A company that runs unattended food machines in shopping centres and cinema foyers wants to sell soft-serve ice cream where a staffed stall would not pay. It needs an indoor ice cream vending robot kiosk. The customer pays by phone, watches a cup being filled, chooses among three sauces and takes the cup from a hatch. The kiosk should look like an ice cream cart and be noticed across a hall. Children will use it, so nothing that a hand can reach behind the open hatch may move under power. One attendant refills and washes it each day.

The company buys yearly lots from competing bidders and weighs price first. Its own fitters want spares from ordinary catalogues. The maker is a sheet-metal shop for catering equipment. Its largest sheet is 3 × 1.5 m, and it can pay for a handful of small forming tools, none the size of a panel.

| Target or limit | Value |
|---|---|
| Volume | 200 a year |
| Price ex works | US$12,000 |
| Width × depth, in use | 1,150 × 1,100 mm |
| Height in use; through doorways | 2,600; 2,100 mm |
| Mass, dry | 350 kg |
| Supply | 230 V, 2.5 kW |
| Paper cup (given) | rim 82, base 62, height 42, nesting at 14 mm |
| Filled cup, carried | up to 0.5 kg |
| Servings of 120 g between refills | 45 |
| Time per serving | 60 s |
| Cup handed over | 650 to 1,100 mm above floor |
| Closing force on a hand | 50 N |
| Mix in store, hall at 32 °C | 5 °C or below |
| Outlet and stirring parts | out by hand, without tools |
| Safety standard | IEC 60335-2-75 |

**Design reasoning**

**Getting one cup past four places**

A serving needs a cup, ice cream, sauce and a way out. The cup weighs 0.5 kg at most, so this is a light transport job with a tight price. My first thought is a small jointed arm. It could reach every place, but it has more driven joints than this task needs and would eat a large share of US$12,000. The width limit leaves room for four stations side by side, so I put them in a straight line instead, 120 mm behind the door's face, and carry the cup on two axes: a carriage across and a lift on it.

From right to left come cup dropper, freezer outlet, sauce nozzles and hatch, 569 mm from first to last. The carriage has 610 mm of travel. It runs only with the lift down, where the cup's rim passes 51 mm under the ice cream nozzle; that is the room for the swirl.

The carriage hangs on a size 15 miniature rail on an aluminium box beam, 25 × 40 mm, and the belt returns inside the beam. Carriage, lift and full cup come to about 2.5 kg, so 2 m/s² takes 5 N plus seal drag. A NEMA 17 motor on a 20-tooth pulley is rated at 45 N here. The lift raises about 1.5 kg, or 15 N, and its 2 mm screw is rated at 50 N. That screw holds without power, so I need no brake. These 15 N hang at most 156 mm in front of the lift's guide block: 2.3 N m, little for a size 12 rail, whose long block bears about 36.

The lift's 105 mm sets the cup's base at 756 mm, 3 mm above the hatch's sill. A child or a wheelchair user can reach that.

For the dropper, six cams round the stack each hold the lowest cup on a shelf, slide a knife between the two lowest rims and wedge the bottom cup off. One ring gear turns them together. The motor's 0.6 N m is 32 N at the cams' 18.6 mm radius, about 5 N a cam. I expect that to part paper cups, but damp cups must prove it.

**Freezing and pushing out**

I feed the barrel by gravity from a hopper above it. A mix pump would whip in more air, but it is one more thing to strip every day. The hopper holds about 15 litres, far more than 45 × 120 g.

The barrel has a bore of 85 mm. A beater with two helical rods, two hinged scrapers and an auger before the outlet turns at 222 rpm. At an assumed flow stress of 1 kPa the wall drags with 1,000 × π × 0.085 × 0.348 × 0.0425 = 4 N m. The 750 W motor gives 5.1 × 315 / 50 = 32 N m through a V-belt, which leaves plenty for stiff ice cream. A gear motor would do the same, but belt and pulleys are cheaper and sold everywhere. The belt pulls the spindle with about 500 N. Its overhang makes that 1 kN on the outer 6004 bearing, against a rating near 9 kN.

A 22 mm piston shuts the outlet. It rises 28 mm and clears the 14 mm port by 4.5 mm. The push rod's 400 N is reserve against ice in the bore.

Barrel and hopper have separate expansion valves, because between sales only the hopper needs cold. That is a small share of the compressor's output, so a hot-gas bypass keeps the suction pressure up.

**A hatch that children use**

An acrylic shutter slides down behind the door. Its motor runs at 0.27 A, about 0.064 N m; with an 8 mm screw at 58% efficiency that is 29 N on a hand. Such a steep screw can be pushed back, so a spring bolt locks the shutter, also without power. A relay cuts the drives in the chamber whenever the shutter is unlocked or open. Stop button, door, head and overtravel switches stop everything but compressor and fan, which go on cooling. At a stop or a power cut a capacitor buffer shuts the outlet: 28 mm at 15 mm/s takes 2 s. A faulty controller could open the hatch within that time, so the lock's current runs through a contact in the push rod that closes only when the outlet is shut. A piston stuck on ice then keeps the hatch locked.

**Steel where it can be, stainless where it must**

Price decides the materials. Cabinet and door are mostly 1.5 mm mild steel, powder coated; 304 stainless goes mainly into what holds mix, sauce or drips and into the freezer's frame and drive. At 200 a year I laser-cut, bend, roll and weld. The rounded edge that gives the cart its look would need a 5.3 m strip round the door, so I split it into two halves of 2.64 m, which fit the sheet.

Only the dropper's housing, lid and cams are moulded; the cams alone make 1,200 a year. The hopper is drawn in two steps, since welded corners would be hard to polish and keep clean. Acetal and clear copolyester parts are machined from stock. The long cut edges of the outer skins are broken by 0.3 mm.

Motors, rails, bearings, valves and switches are catalogue parts, which suits the buyer's fitters. So are the 32 inch touchscreen, which shows the payment code, and the supplies.

**Building it and keeping it running**

The freezer is built as one unit on a skid, then slid in from the rear through a 640 mm opening. Its outermost part, the suction accumulator, clears that opening by 5 mm. A bulkhead and sealant shut the food chamber off from the machinery. The electrical panel hangs high at the rear behind its own cover. Rail module, sauces and dropper follow from the front, then the door, and last the light box and cloud sign, which travel apart.

Three leads reach the carriage through an energy chain on the chamber's floor. The door's harness loops across the hinge side, and silicone hoses bring the sauces from pumps on a shelf.

For washing, the attendant pulls one pin and undoes four knobs. Head and piston come off, a set screw with a knurled knob frees the star nozzle, and the beater slides out forwards. A thumb screw frees the hopper's paddle. A held key switch lets the beater run with the door open for rinsing, but never with the head off.

With the door swung right back, about 40 kg hangs 0.64 m outside the left feet: 26 kg m, against 275 × 0.31 = 85 kg m from the rest. The feet therefore stand wide. Yet 54 kg on the door's free edge, 1.1 m out, would use up the 59 kg m left over, so two brackets of 6 mm steel, screwed to the rear wall, are bolted to the hall's floor before the door is first opened. With 100 kg on that edge, 110 - 59 = 51 kg m falls to the right bracket, 0.69 m from the left feet: a pull of 74 kg, which puts about 60 MPa on its bend, against a yield point of 235.

**Check against the brief**

- Volume: processes and tools are chosen for 200 a year.
- Price: not costed; parts and working hours must be priced before release. The two-axis carrier, the mild-steel cabinet, the belt drive and the catalogue parts serve it.
- Size: met in depth and height, not shown in width. 1,149 mm wide over cloud sign and lock handle, 977 deep over screen frame and floor brackets, about 2,360 high. The width has less than 1 mm to spare, which the tolerances of welded sheet and a bolted-on sign can use up, so the sign must be made narrower. Without box, sign and antennas it is 1,929 high.
- Mass: estimated at 315 kg, with cables and hoses; to be weighed.
- Supply: to be tested. Compressor and fan take 1,150 W, the beater about 1,070 at 70% efficiency, the rest about 230: 2.45 kW, with little to spare.
- Cup and payload: met for the given cup and 0.5 kg; parting damp cups is to be tested.
- Servings: met, with 50 cups.
- Watching the cup fill: met. Below the screen the window is clear from 625 to 977 mm above the floor, and the ice cream nozzle's tip hangs at 744 mm.
- Time: to be tested. Lift, carriage, dropper, valve and shutter move for about 21 s, which leaves 39 s for filling and sauce.
- Hand-over height: met, at 756 mm.
- Closing force: 29 N by calculation; to be tested.
- Powered motion behind the open hatch: apart from the shutter itself, met by the relay and the push rod's contact; to be tested. With the relay alone, the buffer could still be closing the outlet for up to 2 s after a fault. With the contact, none of the piston's 28 mm is left to run when the hatch unlocks.
- Mix temperature: to be tested at 32 °C.
- Washing without tools: met. With a bare set screw the star nozzle would be washed in the head unless someone brought a key, so a knurled knob is bonded on to the screw.
- IEC 60335-2-75: to be tested.

One need is missed: an arm through the open hatch can still touch the outlets, since I gave up a separate delivery booth. Dirty hands could make the next customer ill, so a fixed guard must screen the outlets; its room beside the cup's path has to be worked out, and a child's reach past it tried.

Some weak spots stay open. The carriage has no encoder, so lost steps show only at its end switches, and ice cream could miss the cup: the motor needs an encoder, or a sensor must see the cup under the freezer outlet. The auger's push rests on the assumed flow stress, which has to be measured on the buyer's mix. The compressor uses R404A, which some markets restrict. The buyer has yet to name his markets; where it is barred, compressor and valves must change to a permitted refrigerant.

The guard for the outlets is not in the model that follows; release waits for it.

design.py (build123d, millimetres) builds the pieces and their assembly, and ends with product, the parts list, where each made piece names the folder of its shop programs. Its other words: bodies: what moves as one, the first standing still; joins: how the copies of a body hold; joints: a tree, each at 0 in the pose drawn; stops: copies that meet at the end of a range; couples: gears, screws, belts and cables; cables: drawn only; order: each copy with the way it comes from, and how far; show: about six seconds of the product at work; yearly: how many are made in a year; spec: the ratings, loads, sizes and flows of such a product; drives: what moves each axis; tools: tool points with their payload; unit: two parts of one bought reducer or screw. Part 1 of 7:

FILE: design.py
"""Soft-serve ice cream vending robot kiosk: a two-axis cup carrier serves dropper, freezer, sauces and hatch."""

import functools
import math

from build123d import *


UP, DOWN, LEFT, RIGHT, FRONT, BACK = (0, 0, 1), (0, 0, -1), (-1, 0, 0), (1, 0, 0), (0, -1, 0), (0, 1, 0)
CUT = Mode.SUBTRACT
CLEAR = {3: 3.4, 4: 4.5, 5: 5.5, 6: 6.6, 8: 9}  # clearance holes, by thread
PITCH = {3: 0.5, 4: 0.7, 5: 0.8, 6: 1, 8: 1.25, 12: 1.75, 20: 1.5, 22: 1.5}
CLINCH = {3: (4.2, 6.3, 1.5), 4: (5.4, 7.9, 2), 5: (6.4, 8.7, 2), 6: (8.7, 11, 4)}  # clinch nuts: shank, body, height
WASHER = {3: (3.2, 9, 1), 5: (5.3, 10, 1), 6: (6.4, 12, 1.6), 8: (8.4, 16, 1.6)}  # DIN 7349 for M3, else ISO 7089: bore, outside, thickness
LINER, SKIN, SHEET, PLATE, THICK = 1.2, 1.5, 2, 3, 6  # the usual sheet thicknesses
EDGE = 0.3  # the break on the skins' cut edges; with edge=0 a skin is as the laser leaves it

# Cabinet
WIDTH, DEPTH, SILL, TOP, CORNER = 940, 870, 90, 1900, 130
HALF, HEIGHT, MID = WIDTH / 2, TOP - SILL, (TOP + SILL) / 2
WALL_X = HALF - SKIN
DOOR_DEPTH, DOOR_GAP = 55, 3
SHELL_Y = DOOR_DEPTH + DOOR_GAP
SEAM_X = 320  # where roof and floor meet the rolled walls
JAMB = 30
BULKHEAD_Y, DECK_Z = 340, 1200
CHAMBER_Z, UPSTAND = 380, 20  # the chamber's floor, and the jamb's rim in front of it
PARTITION_Y, PARTITION_NOTCH, DECK_SEAL_W = 620, 26, 25  # the notch lets the freezer, with its hopper's rim, slide in 12 above its place
FREEZER_GAP, BEAD = 2, (10, 3)  # the gap round the freezer, and the width and height of the sealant over it
STOP_AT = (130, 1350)  # on the partition, 880 from the hatch and so out of a customer's reach
PARTITION_LEADS = [(-425, 1700), (-385, 1700), (436, 1460)]  # two for the door, one for its switch
RIB_W, RIB_H, RIB_Z = 60, 20, (CHAMBER_Z, 1760)
RIB_X, RIB_YS, RIB_HOLE = WALL_X - RIB_H, (125, 310), 18
RIB_SLOT, RIB_SLOT_ZS = (70, 14), range(525, 1700, 155)
TRAY, TRAY_X = (700, 130, 30), -20  # length, width, depth
FLOOR_Z = SILL + PLATE
BASE_W, BASE_H, BASE_YS = 60, 40, (215, 400, 705)
CASTOR_X, FOOT_X, CASTOR_YS, PAD = 218, 306, (130, 790), (150, 100, 12)  # the feet stand wide, against the weight of the open door
CASTOR_HOLES = [(x, y) for x in (-30, 30) for y in (-38, 38)]
SERVICE_W, SERVICE_Z, COVER_Z, SERVICE_LAP = 640, (125, 1300), (1410, 1830), 25  # rear openings to freezer and electrics
SERVICE_HOLES, COVER_HOLES = ([(s * (SERVICE_W / 2 + 13), z) for s in (-1, 1) for z in zs] for zs in ((160, 530, 900, 1270), (1440, 1620, 1800)))
ANCHOR, ANCHOR_BOLT, ANCHOR_X = (50, 45, 260), 28, 385  # the floor brackets' width, reach and height; from the rear wall to the floor bolt
ANCHOR_HOLES = [(s * ANCHOR_X, z) for s in (-1, 1) for z in (150, 240)]
GLAND_AT, DATA_GLAND_AT, DUCT_Z = (-400, 300), (400, 300), (480, 1380)
ROOF_LEAD = (-230, 760)
ANTENNA_YS, ANTENNA_LEAN, ANTENNA_L = (160, 200), 30, 220  # they stand on the roof's left curve
EARTH_AT, DOOR_EARTH_AT = (-365, 1395), (-400, 1100)

# Door, window pod and screen
HINGE_PITCH, HINGE_H, HINGE_LEAF, HINGE_T, HINGE_HOLE = 456, 60, 33, 6, (17.5, 18)
HINGE_X, HINGE_Y, STRIP_W = -HALF - HINGE_T, DOOR_DEPTH + DOOR_GAP / 2, 25
HINGE_ZS = [MID + (k - 1.5) * HINGE_PITCH for k in range(4)]
HINGE_HOLE_ZS = [z + s * HINGE_HOLE[1] for z in HINGE_ZS for s in (-1, 1)]
POD_W, POD_H, POD_OUT, POD_RIM, STUD_INSET = 640, 1300, 55, 25, 15
POD_X, POD_Z, PANE_Y, PANE_T = HALF - POD_W / 2, TOP - POD_H / 2, SKIN - POD_OUT, 5
SIDE_STUD_ZS, END_STUD_XS = (-490, 0, 490), (-150, 150)
POD_STUDS = [(s * (POD_W / 2 - STUD_INSET), z) for s in (-1, 1) for z in SIDE_STUD_ZS] + [(x, s * (POD_H / 2 - STUD_INSET)) for s in (-1, 1) for x in END_STUD_XS]
SCREEN_X, SCREEN_Z, SCREEN, ACTIVE, BEZEL, BEZEL_T = 100, 1355, (426, 730), (392, 698), (452, 756), 8
SCREEN_HOLES = [(x, z) for x in (-150, 150) for z in (-340, 340)]
BAR_X, BAR_SCREW_XS = (-168, 462), (-154, 454)
LIGHT_STRIP, CLIP_ZS, CLIP_X = (20, 6), range(-425, 426, 170), 140
POSTER_X, POSTER_Z, POSTER = -320, 1422, (224, 448)
WHEEL_X, WHEEL_Z, WHEEL_D, WHEEL_RIM, WHEEL_HUB, WHEEL_T, SPOKES, SPOKE_W = 305, 178, 300, 38, 90, 12, 8, 16
WHEEL_TURNS, WHEEL_BOLT_R = {-1: 0, 1: 22.5}, 30
LOCK_Y, LOCK_Z, KEEPER_Y, KEEPER_D, HOOK_X = 27, 1120, 78, 12, 430
DOOR_SWITCH_X, DOOR_SWITCH_Z = HALF - 22, 1400
LOCK_CUT = (22.5, 20.1)  # the standard cut-out of a quarter-turn lock: diameter, and across its flats
DOOR_FLANGE_W, DOOR_FLANGE_Y, GASKET_W = 13, 51.5, 9

# The cup's path and its four stations
PATH_Y, DROP_X, HEAD_X, SAUCE_X, HATCH_X = 120, 260, 35, -133, -309
CUP_RIM, CUP_TOP, CUP_BASE, CUP_H, CUP_NEST, CUPS = 82, 76, 62, 42, 14, 50

# Hatch and shutter
HATCH_Z, HATCH, HATCH_RIM, HATCH_T = 864, (134, 96, 222), 23, 8  # top width, bottom width, height
HATCH_FOOT = HATCH_Z - HATCH[2] / 2
SHUTTER, SHUTTER_Y, SHUTTER_Z, SHUTTER_TRAVEL = (160, 252), 4, 730, 232  # open, its top edge lies 3 under the hatch
SHUTTER_LIP = (140, 25)
SHUTTER_MAGNET, HEAD_MAGNET, REED_OFF = (4, 8), (6, 15), 9.5  # bar magnets: side and length; from a reed switch's stud to its blades
GUIDE_W, GUIDE_T, GUIDE_IN, GUIDE_Z = 22, 9, 72, (472, 1000)
GUIDE_STUD_X, GUIDE_STUD_ZS = 87.5, [sum(GUIDE_Z) / 2 + k * SHUTTER_TRAVEL for k in (-1, 0, 1)]
SHUTTER_SCREW_Y, SHUTTER_MOTOR_Z, SHUTTER_NUT_Z, BRACKET_W = 32, 468, 720, 60
LEDGE_W, LEDGE_Y, LEDGE_TAB, LEDGE_STUD_Z = 200, (13, 52), 30, 735  # the sill behind the hatch
BOLT_W, BOLT_TIP, BOLT_THROW, BOLT_CASE = 10, 8 - BRACKET_W / 2, 10, ((-91, -36), 26, 28)  # the case's ends, depth and height
BOLT_Y, BOLT_Z, BOLT_SCREW_XS = LEDGE_Y[1] - SHEET - BOLT_CASE[1] / 2, SHUTTER_NUT_Z - 0.5 - BOLT_W / 2, (-84, -44)

# Light box and cloud sign
BOX_W, BOX_DEPTH, BOX_H, BOX_R, SPACER_L, FACE_T = 830, 860, 220, 45, 15, 5
BOX_Z = TOP + SPACER_L + BOX_H / 2
BOX_WINDOW, BOX_WINDOW_X = (392, 156), 184
PLINTH_W, PLINTH_Y = 600, 25
BOX_FEET = [(x, y) for x in (-290, 290) for y in (110, 430, 750)]
BOX_OPENING, BOX_OPENING_Y, BOX_LID_HOLES = (500, 380), 210, [(x, y) for x in (-262, 262) for y in (40, 210, 380)]  # in its top
SIGN_LIGHT, SIGN_LIGHT_Y = (360, 100), 70
CLOUD_X, CLOUD_Z, CLOUD_Y, CLOUD_LAYERS, RELIEF_T = -270, 2130, -SPACER_L, (3, 20, 5), 15
CLOUD = [(-283, -190), (-252, -214), (-14, -137), (6, -146), (283, -84), (322, -50), (342, 20), (356, 40), (380, 100), (362, 165), (305, 200), (235, 205), (200, 232), (90, 222), (0, 222), (-60, 172), (-170, 150), (-250, 84), (-335, 44), (-382, -35), (-357, -92), (-283, -130)]
RELIEF = [(-262, -104), (0, -38), (270, 34), (336, 62), (352, 104), (338, 150), (296, 176), (226, 180), (190, 207), (92, 198), (10, 197), (-48, 149), (-158, 127), (-238, 63), (-318, 24), (-354, -33), (-336, -74)]
RIBBONS = [[(-250, -191), (262, 12), (-232, -116)], [(10, -108), (293, -56), (322, 14)]]
CLOUD_POSTS, CLOUD_LEAD = [(-90, -105), (130, -60), (20, -25)], (200, -45)
CLOUD_PLATE = [(-115, -130), (155, -78), (155, -45), (20, -5), (-115, -80)]

# Carriage axis
RAIL_Y, RAIL_Z, BEAM, BEAM_X = 325, 500, (25, 40, 3), (-372, 385)
BEAM_FACE = RAIL_Y - BEAM[0] / 2
X_RANGE = (-580, 30)
X_RAIL, X_RAIL_SPAN, X_RAIL_HOLES = (15, 10, 16, 32, 59, 25, 4), (-360, 330), range(-335, 306, 80)  # MGN15H: rail width and height; block height, width, length; its holes' pitch and depth
X_RAIL_PITCH, Z_RAIL_PITCH = 40, 25  # of the rails' own holes, not all of which take a screw
END_L, END_Y, END_Z, END_BOLTS, END_BOLT_Z, PLUG_L = 56, (308, BULKHEAD_Y), (478, 542), (12, 44), 486, 18
END_HOLE, PLUG_HOLE = 7, 5.5  # the end blocks shift on their bolts, to level the beam and tension the belt
RAIL_PAD, RAIL_PAD_Z = (124, 80), 480
BELT_SLOT_L, MOTOR_SEAT = END_L / 2 + 10, (22.4, 26)
PULLEY_Z, PULLEY_R, BELT_T, BELT_W = 520, 6, 1.4, 10  # GT2, 20 teeth
PULLEY_XS = (BEAM_X[0] - END_L / 2, BEAM_X[1] + END_L / 2)
BUFFER_D, BUFFER_Z = 8, RAIL_Z - 12
BUFFER_XS = [DROP_X + end + s * (X_RAIL[4] + BUFFER_D) / 2 for end, s in zip(X_RANGE, (-1, 1))]
NEMA = [(x, y) for x in (-15.5, 15.5) for y in (-15.5, 15.5)]  # NEMA 17 face, with a pilot of 22
NUT_HOLES = [(-8, 0), (8, 0)]  # Tr8 flange nut
CLAMP_W, FLAG_W, SENSOR_GAP = 26, 16, 2  # the belt clamp and its flag, which passes before the switches
SENSOR_FACE = RAIL_Y - CLAMP_W / 2 - SHEET + SENSOR_GAP
X_SENSOR_Z, X_SENSOR_Y, SWITCH_BLOCK = 548, SENSOR_FACE + 11, (30, 26)
LIMIT_X, LIMIT_T = DROP_X + 32, 24  # the overtravel sensor sees the flag 6 before the buffer
EYES = [(DROP_X, 900), (DROP_X, 725), (HATCH_X, 775)]  # light sensors for stack, cup and hatch
BULKHEAD_LEADS = [(PULLEY_XS[0], 600), (45, 405), (425, 730), (-400, 1060), (310, 435)]  # for carriage motor, carriage, dropper, pumps and the drain hose

# Lift axis
UPRIGHT_W, UPRIGHT_T, UPRIGHT_Z = 60, 8, (474, 665)
UPRIGHT_Y = BEAM_FACE - X_RAIL[2] - UPRIGHT_T
Z_RAIL, Z_RAIL_SPAN, Z_RAIL_HOLES = (12, 8, 13, 27, 45, 20, 3.5), (497, 662), [504.5 + 50 * k for k in range(4)]  # MGN12H
LIFT, Z_BLOCK_Z, LIFT_Y, MOUNT_T = 105, 526, 250, 8  # at the top, the cup's base stands 3 above the hatch's sill
Z_BUFFERS = [(10.5, Z_BLOCK_Z - (Z_RAIL[4] + BUFFER_D) / 2), (-10.5, Z_BLOCK_Z + LIFT + (Z_RAIL[4] + BUFFER_D) / 2)]
Z_SENSOR_X, Z_SENSOR_ZS = 23, (508, 636)  # they see the arm at the bottom, where the carriage may run, and at the top
CHAIN_END, CHAIN_HOLES = (30, 24, 16), (-8, 8)  # the energy chain's end brackets
CHAIN_X, CHAIN_Y = DROP_X + sum(X_RANGE) / 2, UPRIGHT_Y + UPRIGHT_T / 2  # its fixed end lies at mid-stroke
JAW_Z, JAW_W, JAW_BOLTS, JAW_BOLT_Z = 521, 56, (-22, 22), 534
CLAMP_HOLES = [(x, RAIL_Y + y) for x in (-16, 16) for y in (-9, 9)]
ARM_Y, ARM_Z, ARM_W, ARM_R = UPRIGHT_Y - Z_RAIL[2], 490, 50, 8
ARM_TOP = ARM_Z + THICK
PEDESTAL_W, PEDESTAL_Y, PEDESTAL_TOP, TOP_T, TOP_D = 96, (60, 175), 645, 4, 124
POST_YS, SEAT_D, SEAT_T, SEAT_FLOOR = (-41, 41), 104, 6, 2
SEAT_Z = PEDESTAL_TOP + TOP_T

# Cup dropper
RING_D, RING_Z, RING_H, RING_FLOOR, LID_T, COLLAR, SLEEVE = 160, 800, 29, 4, 4, (99, 27), (88, 52)
THROAT, TUBE_D, TUBE_WALL, TUBE_L, STEADY_Z = 84, 90, 2, 800, 1510
MODULE, SUN_TEETH, CAM_TEETH, GEAR_W, SUN_BORE = 1, 96, 18, 6, 88
CAM_CIRCLE, CAM_ANGLES = MODULE * (SUN_TEETH + CAM_TEETH) / 2, range(-60, 300, 60)
CAM_SCROLL, JOURNAL, SHELF_Z = (16, 18.6), 8, 13  # the scroll's inner and outer radius; the low shelf's top
CAM_RAMP, CAM_KNIFE, KNIFE_L = 150, 210, 19.5  # the angles at which ramp and knife leave the scroll's full height; where the knife's faces would meet
RING_BOLT_R, RING_BOLT_ANGLES = 75, (30, 150, 270)
RING_COVE, RING_ROUND = 1.5, 3  # inside and outside radius where the tray's wall meets its floor
DRAFT = 1

# Sauces
BLOCK_W, BLOCK_Y, BLOCK_Z, NOZZLE_PITCH, NOZZLE_BAR_T = 78, (100, 145), (830, 900), 26, 14
BLOCK_SCREWS, BLOCK_LIP = (-27, 27), 15
BLOCK_LIP_HOLES = [(x, BLOCK_Y[0] - 9) for x in (-29, 29)]
SHELF_TOP, SHELF_X, SHELF_Y = 1150, -140, (95, BULKHEAD_Y)
PUMP_XS, PUMP_Z, WASH_X, BOTTLE_XS, BOTTLE_Y = (-410, -348, -286), 1105, -228, (-390, -294, -198), 265
RIB_BOLT_ZS = {"dropper": 778, "sauce": 992, "shelf": 1172, "steady": STEADY_Z - 22}

# Freezer
BARREL_Z, BARREL_D, BARREL_WALL, BARREL_Y = 812, 89, 2, (165, 505)
BARREL_BORE, END_FACE, END_COVE = BARREL_D - 2 * BARREL_WALL, BARREL_Y[1] + 8, 6
SPIRAL_D, SPIRAL_BORE, SPIRAL_PITCH, SPIRAL_TURNS = 7.5, BARREL_D + 0.2, 25, 9.5  # the coil is wound 0.4 wider, slipped on, twisted down and tacked; the jacket's halves are clamped on to it
JACKET_D, JACKET_Y, JACKET_SEAM, SOCKET_D, FEED_Y, FEED_D = SPIRAL_BORE + 2 * (SPIRAL_D + SHEET), (200, 470), 0.15, 14, 491, 22
INLET_Y, OUTLET_Y = JACKET_Y[0] + 12, JACKET_Y[1] - 12
SOCKET, SOCKET_X, FOAM, NECK_L, BARREL_SENSOR_Y = 10, (JACKET_D / 2 - 2, JACKET_D / 2 + 14), 13, 10, 488  # every brazed joint laps by SOCKET
FLANGE, HEAD_STUDS = (220, 186, 10), [(x, z) for x in (-61, 61) for z in (-40, 40)]
HEAD, BOSS_W, BOSS_Y, PISTON_D, PORT_D, PORT_DROP, DRAW = (156, 112, 25), 44, 100, 22, 14, 30, 28
HEAD_FOOT, EAR = BARREL_Z - HEAD[1] / 2, (11, 18, 12)  # the ears on the head's boss: width, height, reach
HEAD_MAGNET_X, MAGNET_POCKET = 68, (22, 6.5)  # the pocket's length, and its width and depth
SPIGOT_L, SPIGOT_GROOVE, NOZZLE_L = 9, (4.2, 20), 12  # of the star nozzle; width and root diameter; its tip hangs lower than the knobs
PISTON_Z, PISTON_L, PISTON_RINGS, DRAW_PIN_Z = HEAD_FOOT + SPIGOT_L + 0.5, 131, (5, 38), 890
PISTON_COLLAR, PISTON_WAIST = (27, 11), (57, 28, 17)  # diameter and height; place, length and diameter
FORK, KNOB_D = (10.2, 14.5), 50  # the slot in the piston's top: width, depth
CASING_W, CASING_Y, CASING_Z, CASING_SLOT = 300, BARREL_Y[0] + FLANGE[2], 730, 96
FASCIA_W, FASCIA_Y, FASCIA_Z, FASCIA_HOLES = 330, 85, 920, [(-135, 184), (135, 184)]
PUSHER_Z, PUSHER_T, PUSHER_LEAD = 939, 4, (90, 960)
PUSHER_HOLES, PUSHER_BOLTS = [(x, y) for x in (-15, 15) for y in (-15, 15)], [(x, z) for x in (-42, 42) for z in (965, 1015)]
TUBE, POST_X, POST_YS_F = 30, 175, (360, 775)
SKID_Z, SKID_W, SKID_Y, SKID_BOLT_X = FLOOR_Z + BASE_H, 440, (345, 852), 206
SKID_TOP, MOTOR_RAIL_Z, MOTOR_DECK_Z, BARREL_RAIL_Z = SKID_Z + PLATE, 371, 428, CASING_Z - TUBE / 2
JACKS = [(x, y) for x in (-POST_X, POST_X) for y in (410, 600)]  # on their nuts the motor's deck goes 31 up, to lay the belt on, and 28 down, to tension it
PAN, PAN_Y, PAN_OUTLET = (240, 340, 18), 498, (150, 392)  # under the barrel's rear seal and the cold pipes
PAN_Z = BARREL_RAIL_Z - TUBE / 2 - PAN[2]
HOPPER, HOPPER_Y, HOPPER_Z, HOPPER_R = (240, 330), 365, 1000, 40
HOPPER_TOP, HOPPER_COVE, HOPPER_FALL, HOPPER_FOAM = DECK_Z + 10, 25, 2, 17  # its rim stands above the deck; its floor falls by degrees to the feed tube
HOPPER_LID_Z = HOPPER_TOP + 0.1  # on the rim as it is trimmed
PADDLE_R, PADDLE_W, BLADE_W, BLADE_L, BLADE_LEAN = 68, 24, 42, 85, 30
AGITATOR, PROBE, HOPPER_SENSOR, WEEP_Z = (0, 300), (-70, 480), (-60, 420), -8.5
END_FLANGE_D, END_BOLTS_R, PILOT_D, WEB_Y, WEB_T = 128, 53, 60, 530, 6
BEARING, BEARING_YS = (20, 42, 12), (563, 608)  # 6004
HOUSING_END, CAP_BOLT_R = BEARING_YS[1] + BEARING[2], 26.5
SHEAVE_Y, SHEAVE_W, V_BELT_Y, SHEAVE_DS = 640, 30, 660, (50, 315)  # SPZ
MOTOR_X, MOTOR_AXIS, MOTOR_FACE = 60, 80, 630  # IEC 80
MOTOR_FOOT_T = 12
MOTOR_FEET = [(x, y) for x in (-62.5, 62.5) for y in (-50, -150)]
SHAFT_D, SEAL_Y, SPIDER_PITCH, SPIDER_T, SPIDER_R, ROD_D = 20, END_FACE - 12, 90, 5, 25, 8
AUGER_Y, AUGER_D, AUGER_HUB, AUGER_PITCH, FLIGHT_T, FLIGHT_END = (165.5, 218.5), BARREL_BORE - 0.6, 44, 30, 5, -36  # the flight ends 36 degrees short of the drive slot
AUGER_PIN, AUGER_PIN_Y = (6, 40), 213
SPIDER_YS = [SEAL_Y - SPIDER_T - k * SPIDER_PITCH for k in (3, 2, 1, 0)]  # the last one backs the rear seal
SCRAPER_X, SCRAPER_T, SCRAPER_HEEL, SCRAPER_LAP = 34, 5, -5, 6  # a blade lies as a chord, its inner face at SCRAPER_X
SCRAPER_R, PEG_Y, PEG, PEG_HOLE, PEG_HOLE_Y = BARREL_D / 2 - BARREL_WALL - 0.1, 4, (2.5, 3), 7.5, 3
COMPRESSOR, COMPRESSOR_FEET = (-10, 525), [(x, y) for x in (-100, 100) for y in (-85, 85)]
CONDENSER_Y, CONDENSER, FAN_Z, FAN = 795, (380, 55, 390), 330, 300
FAN_HOLES = [(x, z) for x in (-135, 135) for z in (-135, 135)]
CONDENSER_FEET = [(x, CONDENSER_Y + y) for x in (-206, 206) for y in (10, 45)]
PIPE_X, PIPE_R, VALVE_X, VALVE_YS, VALVE_L, VALVE_W = 230, 20, -260, (560, 680), 80, 22
DRIER_Z, TEE_Z, TEE_L, SOLENOID_Z, EXPANSION_Z = 360, 480, 30, 550, 670
COIL_Z, COIL_PITCH, COIL_TURNS, COIL_X, COIL_END_X = 1140, 30, 3, -155, 150  # round the hopper, from its top down
SUCTION_X, SUCTION_TEE_Z, ACCUMULATOR_Z, ACCUMULATOR_D, LUG_Y = 245, 745, (560, 730), 70, OUTLET_Y - 45
RECEIVER_D, RECEIVER_IN_Z, RECEIVER_BOLT_X, LAGGING = 90, 260, -200, 9
CHASSIS_EARTH_AT = (620, 660)

# Electrical panel; it hangs on the back of the partition and faces its cover
PANEL_W, PANEL_Z, PANEL_OFF = 620, (1420, 1820), 20
PANEL_Y = PARTITION_Y + SKIN + PANEL_OFF + SHEET
PANEL_STUDS = [(x, z) for x in (-280, 280) for z in (PANEL_Z[0] + 12, PANEL_Z[1] - 12)]
DIN_Z, DIN_L, DIN_HOLES = 1705, 610, (-280, 0, 280)
DIN_UNITS = {"Terminal block": (-267, 50, 50, 45), "Breaker": (-224, 36, 82, 70), "Contactor": (-181, 45, 78, 85), "Stop relay": (-97, 23, 100, 110), "Guard relay": (-73, 23, 100, 110),
             "Valve relay": (-52, 18, 80, 70), "Freezer controller": (12, 106, 90, 60), "Buffer module": (92, 50, 125, 113), "Motion supply": (156, 63, 125, 113), "Light supply": (216, 40, 125, 113),
             "Fuse block": (268, 48, 70, 80), "End clamp": (296, 8, 45, 35)}  # place, width, height, depth
CONTACTOR_XS, END_CLAMP_XS = (-181, -134), (-296, 296)
PC_X, PC_Z, PC, PC_HOLES = -90, 1535, (190, 130, 50), [(x, z) for x in (-103, 103) for z in (-45, 45)]
BOARD_X, BOARD_Z, BOARD, BOARD_OFF = 150, 1535, (180, 120, 1.6), 8
BOARD_HOLES = [(x, y) for x in (-85, 0, 85) for y in (-55, 55)]
SENSOR_PLUGS = ("lift ends", "dropper end", "hatch end", "stack", "cup", "hatch", "shutter ends")
PLUGS = {"supply": (-68, 50), "carriage motor": (-40, 50), "lift motor": (-14, 50), "push rod": (11, 50), "dropper": (32, 50), "shutter motor": (63, 50), "hatch supply": (82, 38),
         **{f"pump {k + 1}": (-78, 14 - 22 * k) for k in range(3)}, **{name: (-45 + 18 * k, -50) for k, name in enumerate(SENSOR_PLUGS)}, "bolt": (-12, -12), "guard": (82, -36), "USB": (88, -10)}


# ---------------------------------------------------------------- sketches and features that many pieces share

def toward(point, way):
    """The place whose z axis points along way."""
    return Location(Plane(point, x_dir=(0, 1, 0) if way[0] else (1, 0, 0), z_dir=way))


def polar(r, angle):
    return r * math.cos(math.radians(angle)), r * math.sin(math.radians(angle))


def face_at(y):
    """A sketch plane that looks at the customer: its x is x, its y is z."""
    return Plane.XZ.offset(-y)


def folded(line, t, r=None, on=Plane.XY):
    """The section of a bent sheet: line is one face, the metal lies to its left, r is the inside radius."""
    r, line = r or t, [Vector(*p) for p in line]
    ways = [(b - a).normalized() for a, b in zip(line, line[1:])]
    lefts = [Vector(-w.Y, w.X) for w in ways]
    other = [p + (a + b) * (t / (1 + a.dot(b))) for p, a, b in zip(line, [lefts[0], *lefts], [*lefts, lefts[-1]])]
    with BuildSketch() as section:
        with BuildLine():
            Polyline(*line, *other[::-1], close=True)
        make_face()
        for p, q, a, b in zip(line[1:], other[1:], ways, ways[1:]):
            for corner, radius in zip((p, q), (r + t, r) if a.cross(b).Z > 0 else (r, r + t)):
                fillet(section.vertices().sort_by_distance(corner)[0], radius)
    return on * section.sketch


def half_band(w, h, r, on, side=-1):
    """The section of the left (-1) or right half of a skin rolled round a panel w x h with corners r."""
    return folded([(0, -side * h / 2), (side * w / 2, -side * h / 2), (side * w / 2, side * h / 2), (0, side * h / 2)], SKIN, r - SKIN, on)


def outline(points, r=0, on=Plane.XY):
    """A polygon with all corners rounded."""
    with BuildSketch() as shape:
        with BuildLine():
            Polyline(*points, close=True)
        make_face()
        if r:
            fillet(shape.vertices(), r)
    return on * shape.sketch


def profile(*points):
    """The half section (radius, z) of a round piece."""
    return outline(points, on=Plane.XZ)


def tooth_form(teeth, backlash=0.1, turn=0.0, on=Plane.XY):
    """An involute spur gear of 20 degrees, with a tooth at the angle turn."""
    pitch, alpha = MODULE * teeth / 2, math.radians(20)
    base, root, tip = pitch * math.cos(alpha), pitch - 1.25 * MODULE, pitch + MODULE
    unwound = lambda r: math.tan(a := math.acos(min(base / r, 1))) - a
    half = lambda r: math.degrees((math.pi * MODULE / 2 - backlash) / (2 * pitch) + unwound(pitch) - unwound(r))
    radii = (max(base, root), pitch, tip)
    with BuildSketch() as gear:
        with BuildLine():
            for at in (turn + 360 * k / teeth for k in range(teeth)):
                for s in (-1, 1):
                    ThreePointArc(*[polar(r, at + s * half(r)) for r in radii])
                    if base > root:
                        Line(polar(root, at + s * half(base)), polar(base, at + s * half(base)))
                Line(polar(tip, at - half(tip)), polar(tip, at + half(tip)))
                Line(polar(root, at + half(root)), polar(root, at + 360 / teeth - half(root)))
        make_face()
    return on * gear.sketch


def holes(spots, d, way, depth):
    """Holes that start at the spots and run along way."""
    rods(spots, d, way, depth, CUT)


def rods(spots, d, way, length, mode=Mode.ADD):
    with Locations(*[toward(p, way) for p in spots]):
        Cylinder(d / 2, length, align=(Align.CENTER, Align.CENTER, Align.MIN), mode=mode)


def cones(spots, d, way, length, draft, mode=Mode.ADD):
    """Moulded pins that narrow from d along way."""
    with Locations(*[toward(p, way) for p in spots]):
        Cone(d / 2, d / 2 - length * math.tan(math.radians(draft)), length, align=(Align.CENTER, Align.CENTER, Align.MIN), mode=mode)


def sinks(spots, d, way, depth):
    """Countersunk clearance holes for ISO 10642 screws."""
    holes(spots, CLEAR[d], way, depth)
    with Locations(*[toward(p, way) for p in spots]):
        Cone(1.12 * d, d / 2, 0.62 * d, align=(Align.CENTER, Align.CENTER, Align.MIN), mode=CUT)


def break_edges(faces, size):
    """Breaks the cut edges round these faces and round their slots and windows; round holes and the short edges across a sheet stay square."""
    if size:
        chamfer([e for face in faces for e in face.edges() if not e.is_closed and e.length > SKIN + 0.1], size)


def front_and_back(piece):
    faces = piece.faces().sort_by(Axis.Y)
    return faces[0], faces[-1]


def circle_at(piece, r, z):
    """The edge of a round piece at that radius and height."""
    return piece.edges().filter_by(GeomType.CIRCLE).sort_by_distance((0, r, z))[0]


def block(xs, ys, zs, mode=Mode.ADD):
    with Locations((sum(xs) / 2, sum(ys) / 2, sum(zs) / 2)):
        Box(abs(xs[1] - xs[0]), abs(ys[1] - ys[0]), abs(zs[1] - zs[0]), mode=mode)


def span(size, centre=0):
    return centre - size / 2, centre + size / 2


def tube_piece(d, wall, length):
    with BuildPart() as piece:
        with BuildSketch():
            Circle(d / 2)
            Circle(d / 2 - wall, mode=CUT)
        extrude(amount=length)
    return piece.part


def box_section(w, h, wall, r, on=Plane.XY):
    with BuildSketch() as section:
        RectangleRounded(w, h, r)
        RectangleRounded(w - 2 * wall, h - 2 * wall, r - wall, mode=CUT) if r > wall else Rectangle(w - 2 * wall, h - 2 * wall, mode=CUT)
    return on * section.sketch


# ---------------------------------------------------------------- standard parts

NUTS = {3: (5.5, 2.4), 4: (7, 3.2), 5: (8, 4.7), 6: (10, 5.2), 8: (13, 6.8), 12: (18, 10.8)}
NYLON_RING = {3: 1.6, 4: 1.8, 5: 1.5, 6: 1.8, 8: 2.4}


@functools.cache
def standard(name):
    """A screw, nut, washer, stud or rod by its catalogue name."""
    kind, size = name.split()[0], name.split()[-1]
    d, length = ([float(v) for v in size.lstrip("M").split("x")] + [0])[:2]
    with BuildPart() as piece:
        if kind in ("ISO4762", "ISO7380", "ISO7045", "ISO10642", "ISO4026", "DIN653", "ROD"):
            rods([(0, 0, 0)], d, DOWN, length)
        if kind == "ISO4762":
            top = d
            rods([(0, 0, 0)], {3: 5.5, 4: 7, 5: 8.5, 6: 10, 8: 13}[d], UP, top)
        elif kind in ("ISO7380", "ISO7045"):
            top, r = (0.55 * d, 0.95 * d) if kind == "ISO7380" else (0.78 * d, 0.95 * d)
            revolve(profile((0, 0), (r, 0), (r, 0.2 * top), (0.8 * r, 0.7 * top), (0.5 * r, top), (0, top)), Axis.Z)
        elif kind == "ISO10642":
            top = 0
            revolve(profile((0, 0), (1.12 * d, 0), (d / 2, -0.62 * d), (0, -0.62 * d)), Axis.Z)
        elif kind == "DIN653":
            rods([(0, 0, 0)], 4 * d, UP, 3.5)
        elif kind in ("ISO4032", "ISO10511"):
            flats, high = NUTS[d]
            with BuildSketch():
                RegularPolygon(flats / 2, 6, major_radius=False)
                Circle(d / 2, mode=CUT)
            extrude(amount=high)
            if kind == "ISO10511":
                revolve(profile((d / 2, high), (0.47 * flats, high), (0.4 * flats, high + NYLON_RING[d]), (d / 2, high + NYLON_RING[d])), Axis.Z)
        elif kind in ("ISO7089", "DIN7349"):
            bore, outside, high = WASHER[d]
            revolve(profile((bore / 2, 0), (outside / 2, 0), (outside / 2, high), (bore / 2, high)), Axis.Z)
        elif kind == "CLINCH":
            shank, body, high = CLINCH[d]
            revolve(profile((d / 2, -0.9), (shank / 2, -0.9), (shank / 2, 0), (body / 2, 0), (body / 2, high), (d / 2, high)), Axis.Z)
        elif kind == "STANDOFF":
            revolve(profile((d / 2, 0), (2.1, 0), (2.1, length), (d / 2, length)), Axis.Z)
        elif kind in ("weld", "STUD", "ISO2338"):
            rods([(0, 0, 0)], d, UP, length)
        if kind == "weld":
            rods([(0, 0, 0)], d + 1.5, UP, 1)
        if kind in ("ISO4762", "ISO7380", "ISO10642"):
            with BuildSketch(Plane.XY.offset(top)):
                RegularPolygon(0.31 * d if kind != "ISO4762" else 0.39 * d, 6, major_radius=False)
            extrude(amount=-0.4 * d, mode=CUT)
        elif kind == "ISO7045":
            with BuildSketch(Plane.XY.offset(top)):
                Rectangle(0.8 * d, 0.2 * d)
                Rectangle(0.2 * d, 0.8 * d)
            extrude(amount=-0.4 * d, mode=CUT)
    return piece.part


def o_ring(bore, cord):
    with BuildPart() as piece:
        Torus((bore + cord) / 2, cord / 2)
    return piece.part


def grommet(hole, t):
    """Open rubber grommet for a hole in a sheet of t."""
    r = hole / 2
    with BuildPart() as piece:
        revolve(profile((r - 2, -2), (r + 2, -2), (r + 2, 0), (r, 0), (r, t), (r + 1, t), (r + 1, t + 0.8), (r - 0.5, t + 2), (r - 2, t + 2)), Axis.Z)
    return piece.part


def panel_nut(d):
    with BuildPart() as piece:
        with BuildSketch():
            RegularPolygon(d / 2 + 2.5, 6, major_radius=False)
            Circle(d / 2, mode=CUT)
        extrude(amount=4)
    return piece.part


def stepper_case(length):
    """NEMA 17: the face is z = 0, the body below it."""
    with BuildPart() as piece:
        with BuildSketch() as stack:
            Rectangle(42, 42)
            chamfer(stack.vertices(), 4)
        extrude(amount=-length)
        rods([(0, 0, 0)], 22, UP, 2)
        block((21, 26), span(16), (-length + 2, -length + 10))  # keyed socket
        holes([(0, 0, 2)], 8.1, DOWN, length - 2)
        holes([(x, y, 0) for x, y in NEMA], 3, DOWN, 6)
    return piece.part


def lead_screw(length, motor):
    with BuildPart() as piece:
        rods([(0, 0, 4.2 - motor)], 8, UP, length + motor - 4.2)
    return piece.part


def make_lead_nut():
    """Tr8 flange nut: the flange's seat is z = 0, the boss above it."""
    with BuildPart() as piece:
        revolve(profile((4.05, -3.5), (11, -3.5), (11, 0), (5.1, 0), (5.1, 10), (4.05, 10)), Axis.Z)
        holes([(x, y, 0) for x, y in NUT_HOLES], 3, DOWN, 3.5)
    return piece.part


def guide_rail(size, ends, pitch):
    """A miniature profile rail along x, standing on z = 0."""
    (w, h), gaps = size[:2], (ends[1] - ends[0] - 15) // pitch
    spots = [sum(ends) / 2 + (k - gaps / 2) * pitch for k in range(gaps + 1)]
    with BuildPart() as piece:
        block(ends, span(w), (0, h))
        for s in (-1, 1):
            block(ends, (s * (w / 2 - 1), s * w / 2), (h - 3.5, h - 1.5), CUT)
        holes([(x, 0, 0) for x in spots], 3.5, UP, h)
        holes([(x, 0, h) for x in spots], 6, DOWN, 4.5)
    return piece.part


def guide_block(size):
    w, h, top, wide, long, pitch, deep = size
    with BuildPart() as piece:
        block(span(long), span(wide), (h - 5, top))
        block(span(long), span(w + 0.1), (0, h + 0.05), CUT)
        for s in (-1, 1):
            block(span(long), (s * (w / 2 - 0.95), s * (w / 2 + 1)), (h - 3.45, h - 1.55))
        holes([(x, y, top) for x in span(pitch) for y in span(pitch)], 3, DOWN, deep)
    return piece.part


def make_buffer():
    with BuildPart() as piece:
        rods([(0, 0, 0)], BUFFER_D, UP, 12)
        rods([(0, 0, 0)], 3, DOWN, 3)
    return piece.part


def make_proximity_switch():
    with BuildPart() as piece:
        block(span(28), span(12), (0, 11))
        holes([(x, 0, 0) for x in span(16)], CLEAR[3], UP, 11)
        holes([(x, 0, 11) for x in span(16)], 6, DOWN, 4)
    return piece.part


def bar_magnet(side, length):
    """Its poles lie along z, as the blades of its reed switch do."""
    with BuildPart() as piece:
        Box(side, side, length)
    return piece.part


def led_module(w, h):
    """A sealed, self-adhesive LED panel."""
    with BuildPart() as piece:
        with BuildSketch():
            RectangleRounded(w, h, 4)
        extrude(amount=4)
    return piece.part


# ---------------------------------------------------------------- cabinet (origin: on the floor, under the middle of the door's face)

def side_wall(side, edge):
    with BuildPart() as piece:
        ends = (TOP, SILL)[::-side]
        extrude(folded([(side * SEAM_X, ends[0]), (side * HALF, ends[0]), (side * HALF, ends[1]), (side * SEAM_X, ends[1])], SKIN, CORNER - SKIN, face_at(SHELL_Y)), DEPTH - SHELL_Y, BACK)
        if side < 0:
            holes([(-HALF, HINGE_Y + HINGE_HOLE[0], z) for z in HINGE_HOLE_ZS], CLEAR[5], RIGHT, SKIN)
        break_edges(front_and_back(piece), edge)
    return piece.part


def make_left_wall(edge=EDGE):
    return side_wall(-1, edge)


def make_right_wall(edge=EDGE):
    return side_wall(1, edge)


CASTORS = [(s * CASTOR_X, y) for s in (-1, 1) for y in CASTOR_YS]
FEET = [(s * FOOT_X, y) for s in (-1, 1) for y in CASTOR_YS]
PAD_X = (CASTOR_X + FOOT_X) / 2 - 8


def make_roof(edge=EDGE):
    with BuildPart() as piece:
        block(span(2 * SEAM_X), (SHELL_Y, DEPTH), (TOP - SKIN, TOP))
        holes([(x, y, TOP) for x, y in BOX_FEET], 5, DOWN, SKIN)
        holes([(*ROOF_LEAD, TOP)], 24, DOWN, SKIN)
        break_edges(front_and_back(piece), edge)
    return piece.part


def make_floor(edge=EDGE):
    with BuildPart() as piece:
        with BuildSketch(Plane.XY.offset(SILL)):
            with Locations((0, (SHELL_Y + DEPTH) / 2)):
                Rectangle(2 * SEAM_X, DEPTH - SHELL_Y)
            with Locations((0, 305)), GridLocations(24, 0, 24, 1):
                SlotOverall(110, 10, rotation=90, mode=CUT)  # air inlet
        extrude(amount=PLATE)
        holes([(x + a, y + b, SILL) for x, y in CASTORS for a, b in CASTOR_HOLES], CLEAR[8], UP, PLATE)
        holes([(x, y, SILL) for x, y in FEET], 13.5, UP, PLATE)
        break_edges(piece.faces().sort_by(Axis.Z)[:1], edge)
    return piece.part


def make_castor_pad():
    with BuildPart() as piece:
        with BuildSketch():
            RectangleRounded(PAD[0], PAD[1], 6)
        extrude(amount=PAD[2])
        holes([(CASTOR_X - PAD_X + a, b, 0) for a, b in CASTOR_HOLES], 8, UP, PAD[2])
        holes([(FOOT_X - PAD_X, 0, 0)], 12, UP, PAD[2])
    return piece.part


def make_base_rail():
    with BuildPart() as piece:
        extrude(folded([(BASE_W / 2, 0), (BASE_W / 2, BASE_H), (-BASE_W / 2, BASE_H), (-BASE_W / 2, 0)], PLATE, on=Plane.YZ), SEAM_X - 10, both=True)
        holes([(HEAD_X + s * SKID_BOLT_X, 0, BASE_H) for s in (-1, 1)], CLINCH[6][0], DOWN, PLATE)
    return piece.part


def make_rear_wall(edge=EDGE):
    with BuildPart() as piece:
        with BuildSketch(face_at(DEPTH - SKIN)):
            with Locations((0, MID)):
                RectangleRounded(2 * WALL_X, HEIGHT - 2 * SKIN, CORNER - SKIN)
            with Locations((0, SILL)):
                Rectangle(2 * SEAM_X, 2 * PLATE, mode=CUT)
            for low, high in (SERVICE_Z, COVER_Z):
                with Locations((0, (low + high) / 2)):
                    RectangleRounded(SERVICE_W, high - low, 10, mode=CUT)
            with Locations(*ANCHOR_HOLES):
                Circle(CLINCH[5][0] / 2, mode=CUT)
            with Locations(*SERVICE_HOLES, *COVER_HOLES):
                Circle(CLINCH[4][0] / 2, mode=CUT)
            with Locations(EARTH_AT):
                Circle(3, mode=CUT)
            with Locations(GLAND_AT, DATA_GLAND_AT):
                Circle(10.25, mode=CUT)
        extrude(amount=SKIN, dir=BACK)
        break_edges(piece.faces().sort_by(Axis.Y)[-1:], edge)
    return piece.part


def rear_cover(zs, screws, vents, edge):
    """vents: the middle of each field of slots, and its rows."""
    with BuildPart() as piece:
        with BuildSketch(face_at(DEPTH)):
            with Locations((0, sum(zs) / 2)):
                RectangleRounded(SERVICE_W + 2 * SERVICE_LAP, zs[1] - zs[0] + 2 * SERVICE_LAP, 12)
            for middle, rows in vents:
                with Locations(middle), GridLocations(100, 18, 4, rows):
                    SlotOverall(88, 8, mode=CUT)
            with Locations(*screws):
                Circle(2.75, mode=CUT)
        extrude(amount=LINER, dir=BACK)
        break_edges(piece.faces().sort_by(Axis.Y)[-1:], edge)
    return piece.part


def make_service_panel(edge=EDGE):
    return rear_cover(SERVICE_Z, SERVICE_HOLES, [((HEAD_X, FAN_Z), 20), ((0, 1120), 16)], edge)  # condenser air and fresh air


def make_electrics_cover(edge=EDGE):
    return rear_cover(COVER_Z, COVER_HOLES, [((0, COVER_Z[0] + 40), 3), ((0, COVER_Z[1] - 30), 3)], edge)  # air comes in below and leaves above


def make_jamb():
    """It is shut up to a rim above the chamber's floor, so that spills stay in the chamber."""
    wide, low, high = WIDTH - 2 * JAMB, CHAMBER_Z + UPSTAND, TOP - JAMB
    with BuildPart() as piece:
        with BuildSketch(face_at(SHELL_Y)):
            with Locations((0, MID)):
                RectangleRounded(2 * WALL_X, HEIGHT - 2 * SKIN, CORNER - SKIN)
            with Locations((0, (low + high) / 2)):
                RectangleRounded(wide, high - low, CORNER - JAMB, mode=CUT)
            with Locations((0, low + CORNER)):
                RectangleRounded(wide, 2 * CORNER, 10, mode=CUT)
            with Locations((0, SILL)):
                Rectangle(2 * SEAM_X, 2 * PLATE, mode=CUT)
        extrude(amount=SKIN, dir=BACK)
        holes([(DOOR_SWITCH_X, SHELL_Y, z) for z in span(16, DOOR_SWITCH_Z)], CLINCH[3][0], BACK, SKIN)
    return piece.part


def door_ring(inset, wide, t):
    """A frame that follows the door's outline; its front is y = 0."""
    with BuildPart() as piece:
        with BuildSketch(face_at(0)):
            RectangleRounded(WIDTH - 2 * inset, HEIGHT - 2 * inset, CORNER - inset)
            RectangleRounded(WIDTH - 2 * (inset + wide), HEIGHT - 2 * (inset + wide), CORNER - inset - wide, mode=CUT)
        extrude(amount=t, dir=BACK)
    return piece.part


def make_door_gasket():
    # A hollow D, 7.5 high when free; it is drawn solid, and as the door's flange squeezes it, by a third
    return door_ring(SKIN + (DOOR_FLANGE_W - GASKET_W) / 2, GASKET_W, SHELL_Y - DOOR_FLANGE_Y - SKIN)


def make_wall_rib():
    """A slotted channel; its legs stand on the wall at x = 0."""
    with BuildPart() as piece:
        extrude(folded([(0, RIB_W / 2), (-RIB_H, RIB_W / 2), (-RIB_H, -RIB_W / 2), (0, -RIB_W / 2)], SHEET, on=Plane.XY.offset(RIB_Z[0])), RIB_Z[1] - RIB_Z[0], UP)
        with BuildSketch(Plane.YZ.offset(-RIB_H)):
            with Locations(*[(0, z) for z in RIB_SLOT_ZS]):
                SlotOverall(*RIB_SLOT, rotation=90)
        extrude(amount=SHEET, mode=CUT)
        holes([(-RIB_H, s * RIB_HOLE, z) for s in (-1, 1) for z in RIB_BOLT_ZS.values()], 6.4, RIGHT, SHEET)  # for clinch nuts
    return piece.part


def make_hinge_strip():
    with BuildPart() as piece:
        block((0, THICK), span(STRIP_W), (HINGE_ZS[0] - 40, HINGE_ZS[-1] + 40))
        holes([(0, 0, z) for z in HINGE_HOLE_ZS], 5, RIGHT, THICK)
    return piece.part


END_SCREWS = [(BEAM_X[0] - x, END_BOLT_Z) for x in END_BOLTS] + [(BEAM_X[1] + x, END_BOLT_Z) for x in END_BOLTS]
SHELF_SCREW = (SHELF_X - 40, RIB_BOLT_ZS["shelf"])
X_SENSORS = [(DROP_X, X_SENSOR_Z), (HATCH_X, X_SENSOR_Z)]
SENSOR_HOLES = [(x + a, z) for x, z in EYES for a in span(16)]
LIMIT_LEAD = (LIMIT_X + 50, X_SENSOR_Z)
LIMIT_HOLES = [(x, X_SENSOR_Z) for x in span(22, LIMIT_LEAD[0])]
SWITCH_HOLES = [(x + a, z) for x, z in X_SENSORS for a in span(16)]


def make_bulkhead():
    with BuildPart() as piece:
        block(span(2 * WALL_X), (BULKHEAD_Y, BULKHEAD_Y + SKIN), (CHAMBER_Z - SKIN, DECK_Z))
        block(span(CASING_W + 2 * FREEZER_GAP, HEAD_X), (BULKHEAD_Y, BULKHEAD_Y + SKIN), (CASING_Z - FREEZER_GAP, DECK_Z), CUT)
        holes([(x, BULKHEAD_Y, z) for x, z in END_SCREWS], 7, BACK, SKIN)
        holes([(SHELF_SCREW[0], BULKHEAD_Y, SHELF_SCREW[1])], CLINCH[5][0], BACK, SKIN)
        holes([(x, BULKHEAD_Y, z) for x, z in SENSOR_HOLES + SWITCH_HOLES + LIMIT_HOLES], CLINCH[3][0], BACK, SKIN)
        holes([(x, BULKHEAD_Y, z) for x, z in BULKHEAD_LEADS], 24, BACK, SKIN)
        holes([(x, BULKHEAD_Y, z) for x, z in [*X_SENSORS, *EYES, LIMIT_LEAD]], 6, BACK, SKIN)  # each sensor's lead leaves at its back, in a moulded sleeve
    return piece.part


def make_rail_pad():
    """Welded to bulkhead and side wall, it takes an end block's bolts. x = 0 is its left edge."""
    with BuildPart() as piece:
        block((0, RAIL_PAD[0]), (0, THICK), span(RAIL_PAD[1], RAIL_PAD_Z))
        holes([(WALL_X + x, 0, z) for x, z in END_SCREWS[:2]], 5, BACK, THICK)
    return piece.part


def make_chamber_floor():
    """Welded all round to walls, jamb and bulkhead."""
    with BuildPart() as piece:
        block(span(2 * WALL_X), (SHELL_Y + SKIN, BULKHEAD_Y), (CHAMBER_Z - SKIN, CHAMBER_Z))
        block((-WALL_X, THICK - WALL_X), (SHELL_Y, HINGE_Y + HINGE_HOLE[0] + STRIP_W / 2), span(2 * SKIN, CHAMBER_Z), CUT)  # for the hinge strip
        holes([(CHAIN_X + x, CHAIN_Y, CHAMBER_Z) for x in CHAIN_HOLES], CLINCH[3][0], DOWN, SKIN)
    return piece.part


def make_partition():
    """With the bulkhead it shuts the food chamber off from machinery and electrics. The freezer's deck lies in its notch."""
    with BuildPart() as piece:
        extrude(folded([(PARTITION_Y, TOP), (PARTITION_Y, DECK_Z), (BULKHEAD_Y + SKIN, DECK_Z)], SKIN, on=Plane.YZ), WALL_X, both=True)
        with BuildSketch(face_at(0)):
            with Locations((0, MID)):
                RectangleRounded(2 * WALL_X, HEIGHT - 2 * SKIN, CORNER - SKIN)
        extrude(amount=DEPTH, dir=BACK, mode=Mode.INTERSECT)
        block(span(2 * (POST_X + FREEZER_GAP) + TUBE, HEAD_X), (BULKHEAD_Y, DEPTH), (DECK_Z - SKIN, DECK_Z + PARTITION_NOTCH), CUT)
        holes([(x, PARTITION_Y, z) for x, z in PANEL_STUDS], 6, BACK, SKIN)
        holes([(x, PARTITION_Y, z) for x, z in PARTITION_LEADS], 24, BACK, SKIN)
        holes([(STOP_AT[0], PARTITION_Y, STOP_AT[1])], 22.4, BACK, SKIN)
    return piece.part


def make_deck_seal():
    """A foam strip that fills the partition's notch. It is 35 high, and drawn as squeezed."""
    with BuildPart() as piece:
        block(span(2 * (POST_X + FREEZER_GAP) + TUBE), span(DECK_SEAL_W), (0, PARTITION_NOTCH))
    return piece.part


def make_freezer_sealant():
    """One bead shuts the gap round nose casing and deck, from one end of the deck seal to the other, so that spills stay in the chamber."""
    (wide, high), edge = BEAD, POST_X + (TUBE + FREEZER_GAP) / 2
    with BuildPart() as piece:
        block(span(CASING_W + 2 * wide), (BULKHEAD_Y - high, BULKHEAD_Y), (CASING_Z - wide, DECK_Z))
        block(span(CASING_W), (BULKHEAD_Y - high, BULKHEAD_Y), (CASING_Z, DECK_Z), CUT)
        for s in (-1, 1):
            block((s * (CASING_W - wide) / 2, s * (edge + wide / 2)), (BULKHEAD_Y - high, BULKHEAD_Y + wide), (DECK_Z, DECK_Z + high))
            block(span(wide, s * edge), (BULKHEAD_Y, PARTITION_Y - DECK_SEAL_W / 2), (DECK_Z, DECK_Z + high))
    return piece.part

def trough(size):
    """A channel along x; an end is welded on to each of its mouths."""
    long, wide, deep = size
    with BuildPart() as piece:
        extrude(folded([(-wide / 2, deep), (-wide / 2, 0), (wide / 2, 0), (wide / 2, deep)], SKIN, on=Plane.YZ), long / 2, both=True)
    return piece.part


def trough_end(size):
    with BuildPart() as piece:
        with BuildSketch(Plane.YZ):
            RectangleRounded(*size[1:], 2 * SKIN, align=(Align.CENTER, Align.MIN))
        extrude(amount=SKIN / 2, both=True)
    return piece.part


def make_drip_tray():
    return trough(TRAY)


def make_drip_tray_end():
    return trough_end(TRAY)


def make_antenna():
    with BuildPart() as piece:
        revolve(profile((0, 0), (14, 0), (14, 6), (5, 22), (3.5, 40), (1.5, 42), (1.5, ANTENNA_L - 10), (2.5, ANTENNA_L - 9), (2.5, ANTENNA_L), (0, ANTENNA_L)), Axis.Z)
        rods([(0, 0, 90)], 7, UP, 25)  # loading coil
    return piece.part


def make_keeper_plate():
    with BuildPart() as piece:
        with BuildSketch():
            RectangleRounded(28, 50, 3)
            Circle(KEEPER_D / 2 + 0.1, mode=CUT)
        extrude(amount=PLATE)
    return piece.part


def make_keeper():
    with BuildPart() as piece:
        rods([(0, 0, 0)], KEEPER_D, UP, WALL_X - HOOK_X + 6)
    return piece.part


def make_castor_fork():
    with BuildPart() as piece:
        with BuildSketch(Plane.XY.offset(SILL)):
            RectangleRounded(78, 96, 8)
        extrude(amount=-3)
        rods([(0, 0, SILL - 3)], 46, DOWN, 14)
        extrude(outline([(-20, SILL - 15), (20, SILL - 15), (30, 26), (10, 22)], 3, Plane.YZ), 19, both=True)
        block(span(31), (-40, 60), (0, SILL - 20), CUT)
        rods([(-19, 18, 33)], 10, RIGHT, 38)
        holes([(x, y, SILL) for x, y in CASTOR_HOLES], CLEAR[8], DOWN, 3)
    return piece.part


def make_castor_wheel():
    with BuildPart() as piece:
        rods([(-15, 18, 33)], 66, RIGHT, 30)
        fillet(piece.edges().filter_by(GeomType.CIRCLE), 4)
        holes([(-15, 18, 33)], 10.1, RIGHT, 30)
    return piece.part


def make_levelling_foot():
    with BuildPart() as piece:
        revolve(profile((0, 0), (25, 0), (25, 8), (10, 18), (6, 18), (6, 120), (0, 120)), Axis.Z)
    return piece.part


def make_floor_bracket():
    """An M10 bolt holds it to the hall's floor, so that weight on the open door can't tip the kiosk. Washers under it take up the feet's levelling."""
    wide, reach, high = ANCHOR
    with BuildPart() as piece:
        extrude(folded([(DEPTH, high), (DEPTH, 0), (DEPTH + reach, 0)], THICK, on=Plane.YZ), wide / 2, both=True)
        fillet(piece.edges().filter_by(Axis.Z).group_by(Axis.Y)[-1], 6)
        holes([(0, DEPTH + ANCHOR_BOLT, 0)], 11, UP, THICK)
        holes([(0, DEPTH, z) for x, z in ANCHOR_HOLES if x > 0], CLEAR[5], BACK, THICK)
    return piece.part


def make_gland():
    with BuildPart() as piece:
        with BuildSketch():
            RegularPolygon(12, 6, major_radius=False)
        extrude(amount=6)
        revolve(profile((0, -9), (10, -9), (10, 6), (11.5, 6), (11.5, 20), (8, 26), (0, 26)), Axis.Z)
        holes([(0, 0, -9)], 10, UP, 35)
    return piece.part


# ---------------------------------------------------------------- door

def hatch_outline(grow, r, y):
    top, bottom, high = HATCH
    return outline([(-bottom / 2 - grow, -high / 2 - grow), (bottom / 2 + grow, -high / 2 - grow), (top / 2 + grow, high / 2 + grow), (-top / 2 - grow, high / 2 + grow)], r, face_at(y))


WHEEL_BOLTS = [(s * WHEEL_X + a, WHEEL_Z + b) for s, turn in WHEEL_TURNS.items() for a, b in (polar(WHEEL_BOLT_R, 90 - turn + 120 * k) for k in range(3))]
SHUTTER_MOUNT_STUDS = [(x, SHUTTER_MOTOR_Z - 25) for x in (-34, 34)]
GUIDE_STUDS = [(HATCH_X + s * GUIDE_STUD_X, z) for s in (-1, 1) for z in GUIDE_STUD_ZS]
MOUNT_STUDS = [(HATCH_X + x, z) for x, z in SHUTTER_MOUNT_STUDS]
LEDGE_STUDS = [(HATCH_X + x, LEDGE_STUD_Z) for x in span(LEDGE_W + LEDGE_TAB)]
SCREEN_BAR_ZS = sorted({SCREEN_Z + z for x, z in SCREEN_HOLES})
BAR_SCREWS = [(x, z) for z in SCREEN_BAR_ZS for x in BAR_SCREW_XS]


def make_door_skin(edge=EDGE):
    with BuildPart() as piece:
        with BuildSketch(face_at(0)):
            with Locations((0, MID)):
                RectangleRounded(WIDTH, HEIGHT, CORNER)
            with Locations((POD_X, POD_Z)):
                RectangleRounded(POD_W - 2 * POD_RIM, POD_H - 2 * POD_RIM, CORNER - POD_RIM, mode=CUT)
                with Locations(*POD_STUDS):
                    Circle(3.5, mode=CUT)
            with Locations(*GUIDE_STUDS, *MOUNT_STUDS, *LEDGE_STUDS, DOOR_EARTH_AT):
                Circle(2, mode=CUT)
            with Locations(*BAR_SCREWS):
                Circle(3, mode=CUT)
            with Locations(*WHEEL_BOLTS):
                Circle(CLEAR[3] / 2, mode=CUT)
        extrude(amount=SKIN, dir=BACK)
        extrude(Pos(HATCH_X, 0, HATCH_Z) * hatch_outline(1, 13, 0), SKIN, BACK, mode=CUT)
        break_edges(front_and_back(piece), edge)
    return piece.part


def make_left_door_rim(edge=EDGE):
    with BuildPart() as piece:
        extrude(half_band(WIDTH, HEIGHT, CORNER, face_at(SKIN), -1), DOOR_DEPTH - SKIN, BACK)
        holes([(-HALF, HINGE_Y - HINGE_HOLE[0], z - MID) for z in HINGE_HOLE_ZS], CLEAR[5], RIGHT, SKIN)
        break_edges(piece.faces().sort_by(Axis.Y)[-1:], edge)
    return piece.part


def make_right_door_rim(edge=EDGE):
    with BuildPart() as piece:
        extrude(half_band(WIDTH, HEIGHT, CORNER, face_at(SKIN), 1), DOOR_DEPTH - SKIN, BACK)
        with BuildSketch(Plane.YZ.offset(HALF)):
            with Locations((LOCK_Y, LOCK_Z - MID)):
                Circle(LOCK_CUT[0] / 2)
                Rectangle(LOCK_CUT[1], LOCK_CUT[0] + 1, mode=Mode.INTERSECT)
        extrude(amount=-SKIN, mode=CUT)
        break_edges(piece.faces().sort_by(Axis.Y)[-1:], edge)
    return piece.part


def make_door_flange():
    """Welded into the rim, it stiffens the door and bears on the gasket."""
    return door_ring(SKIN, DOOR_FLANGE_W, SKIN)
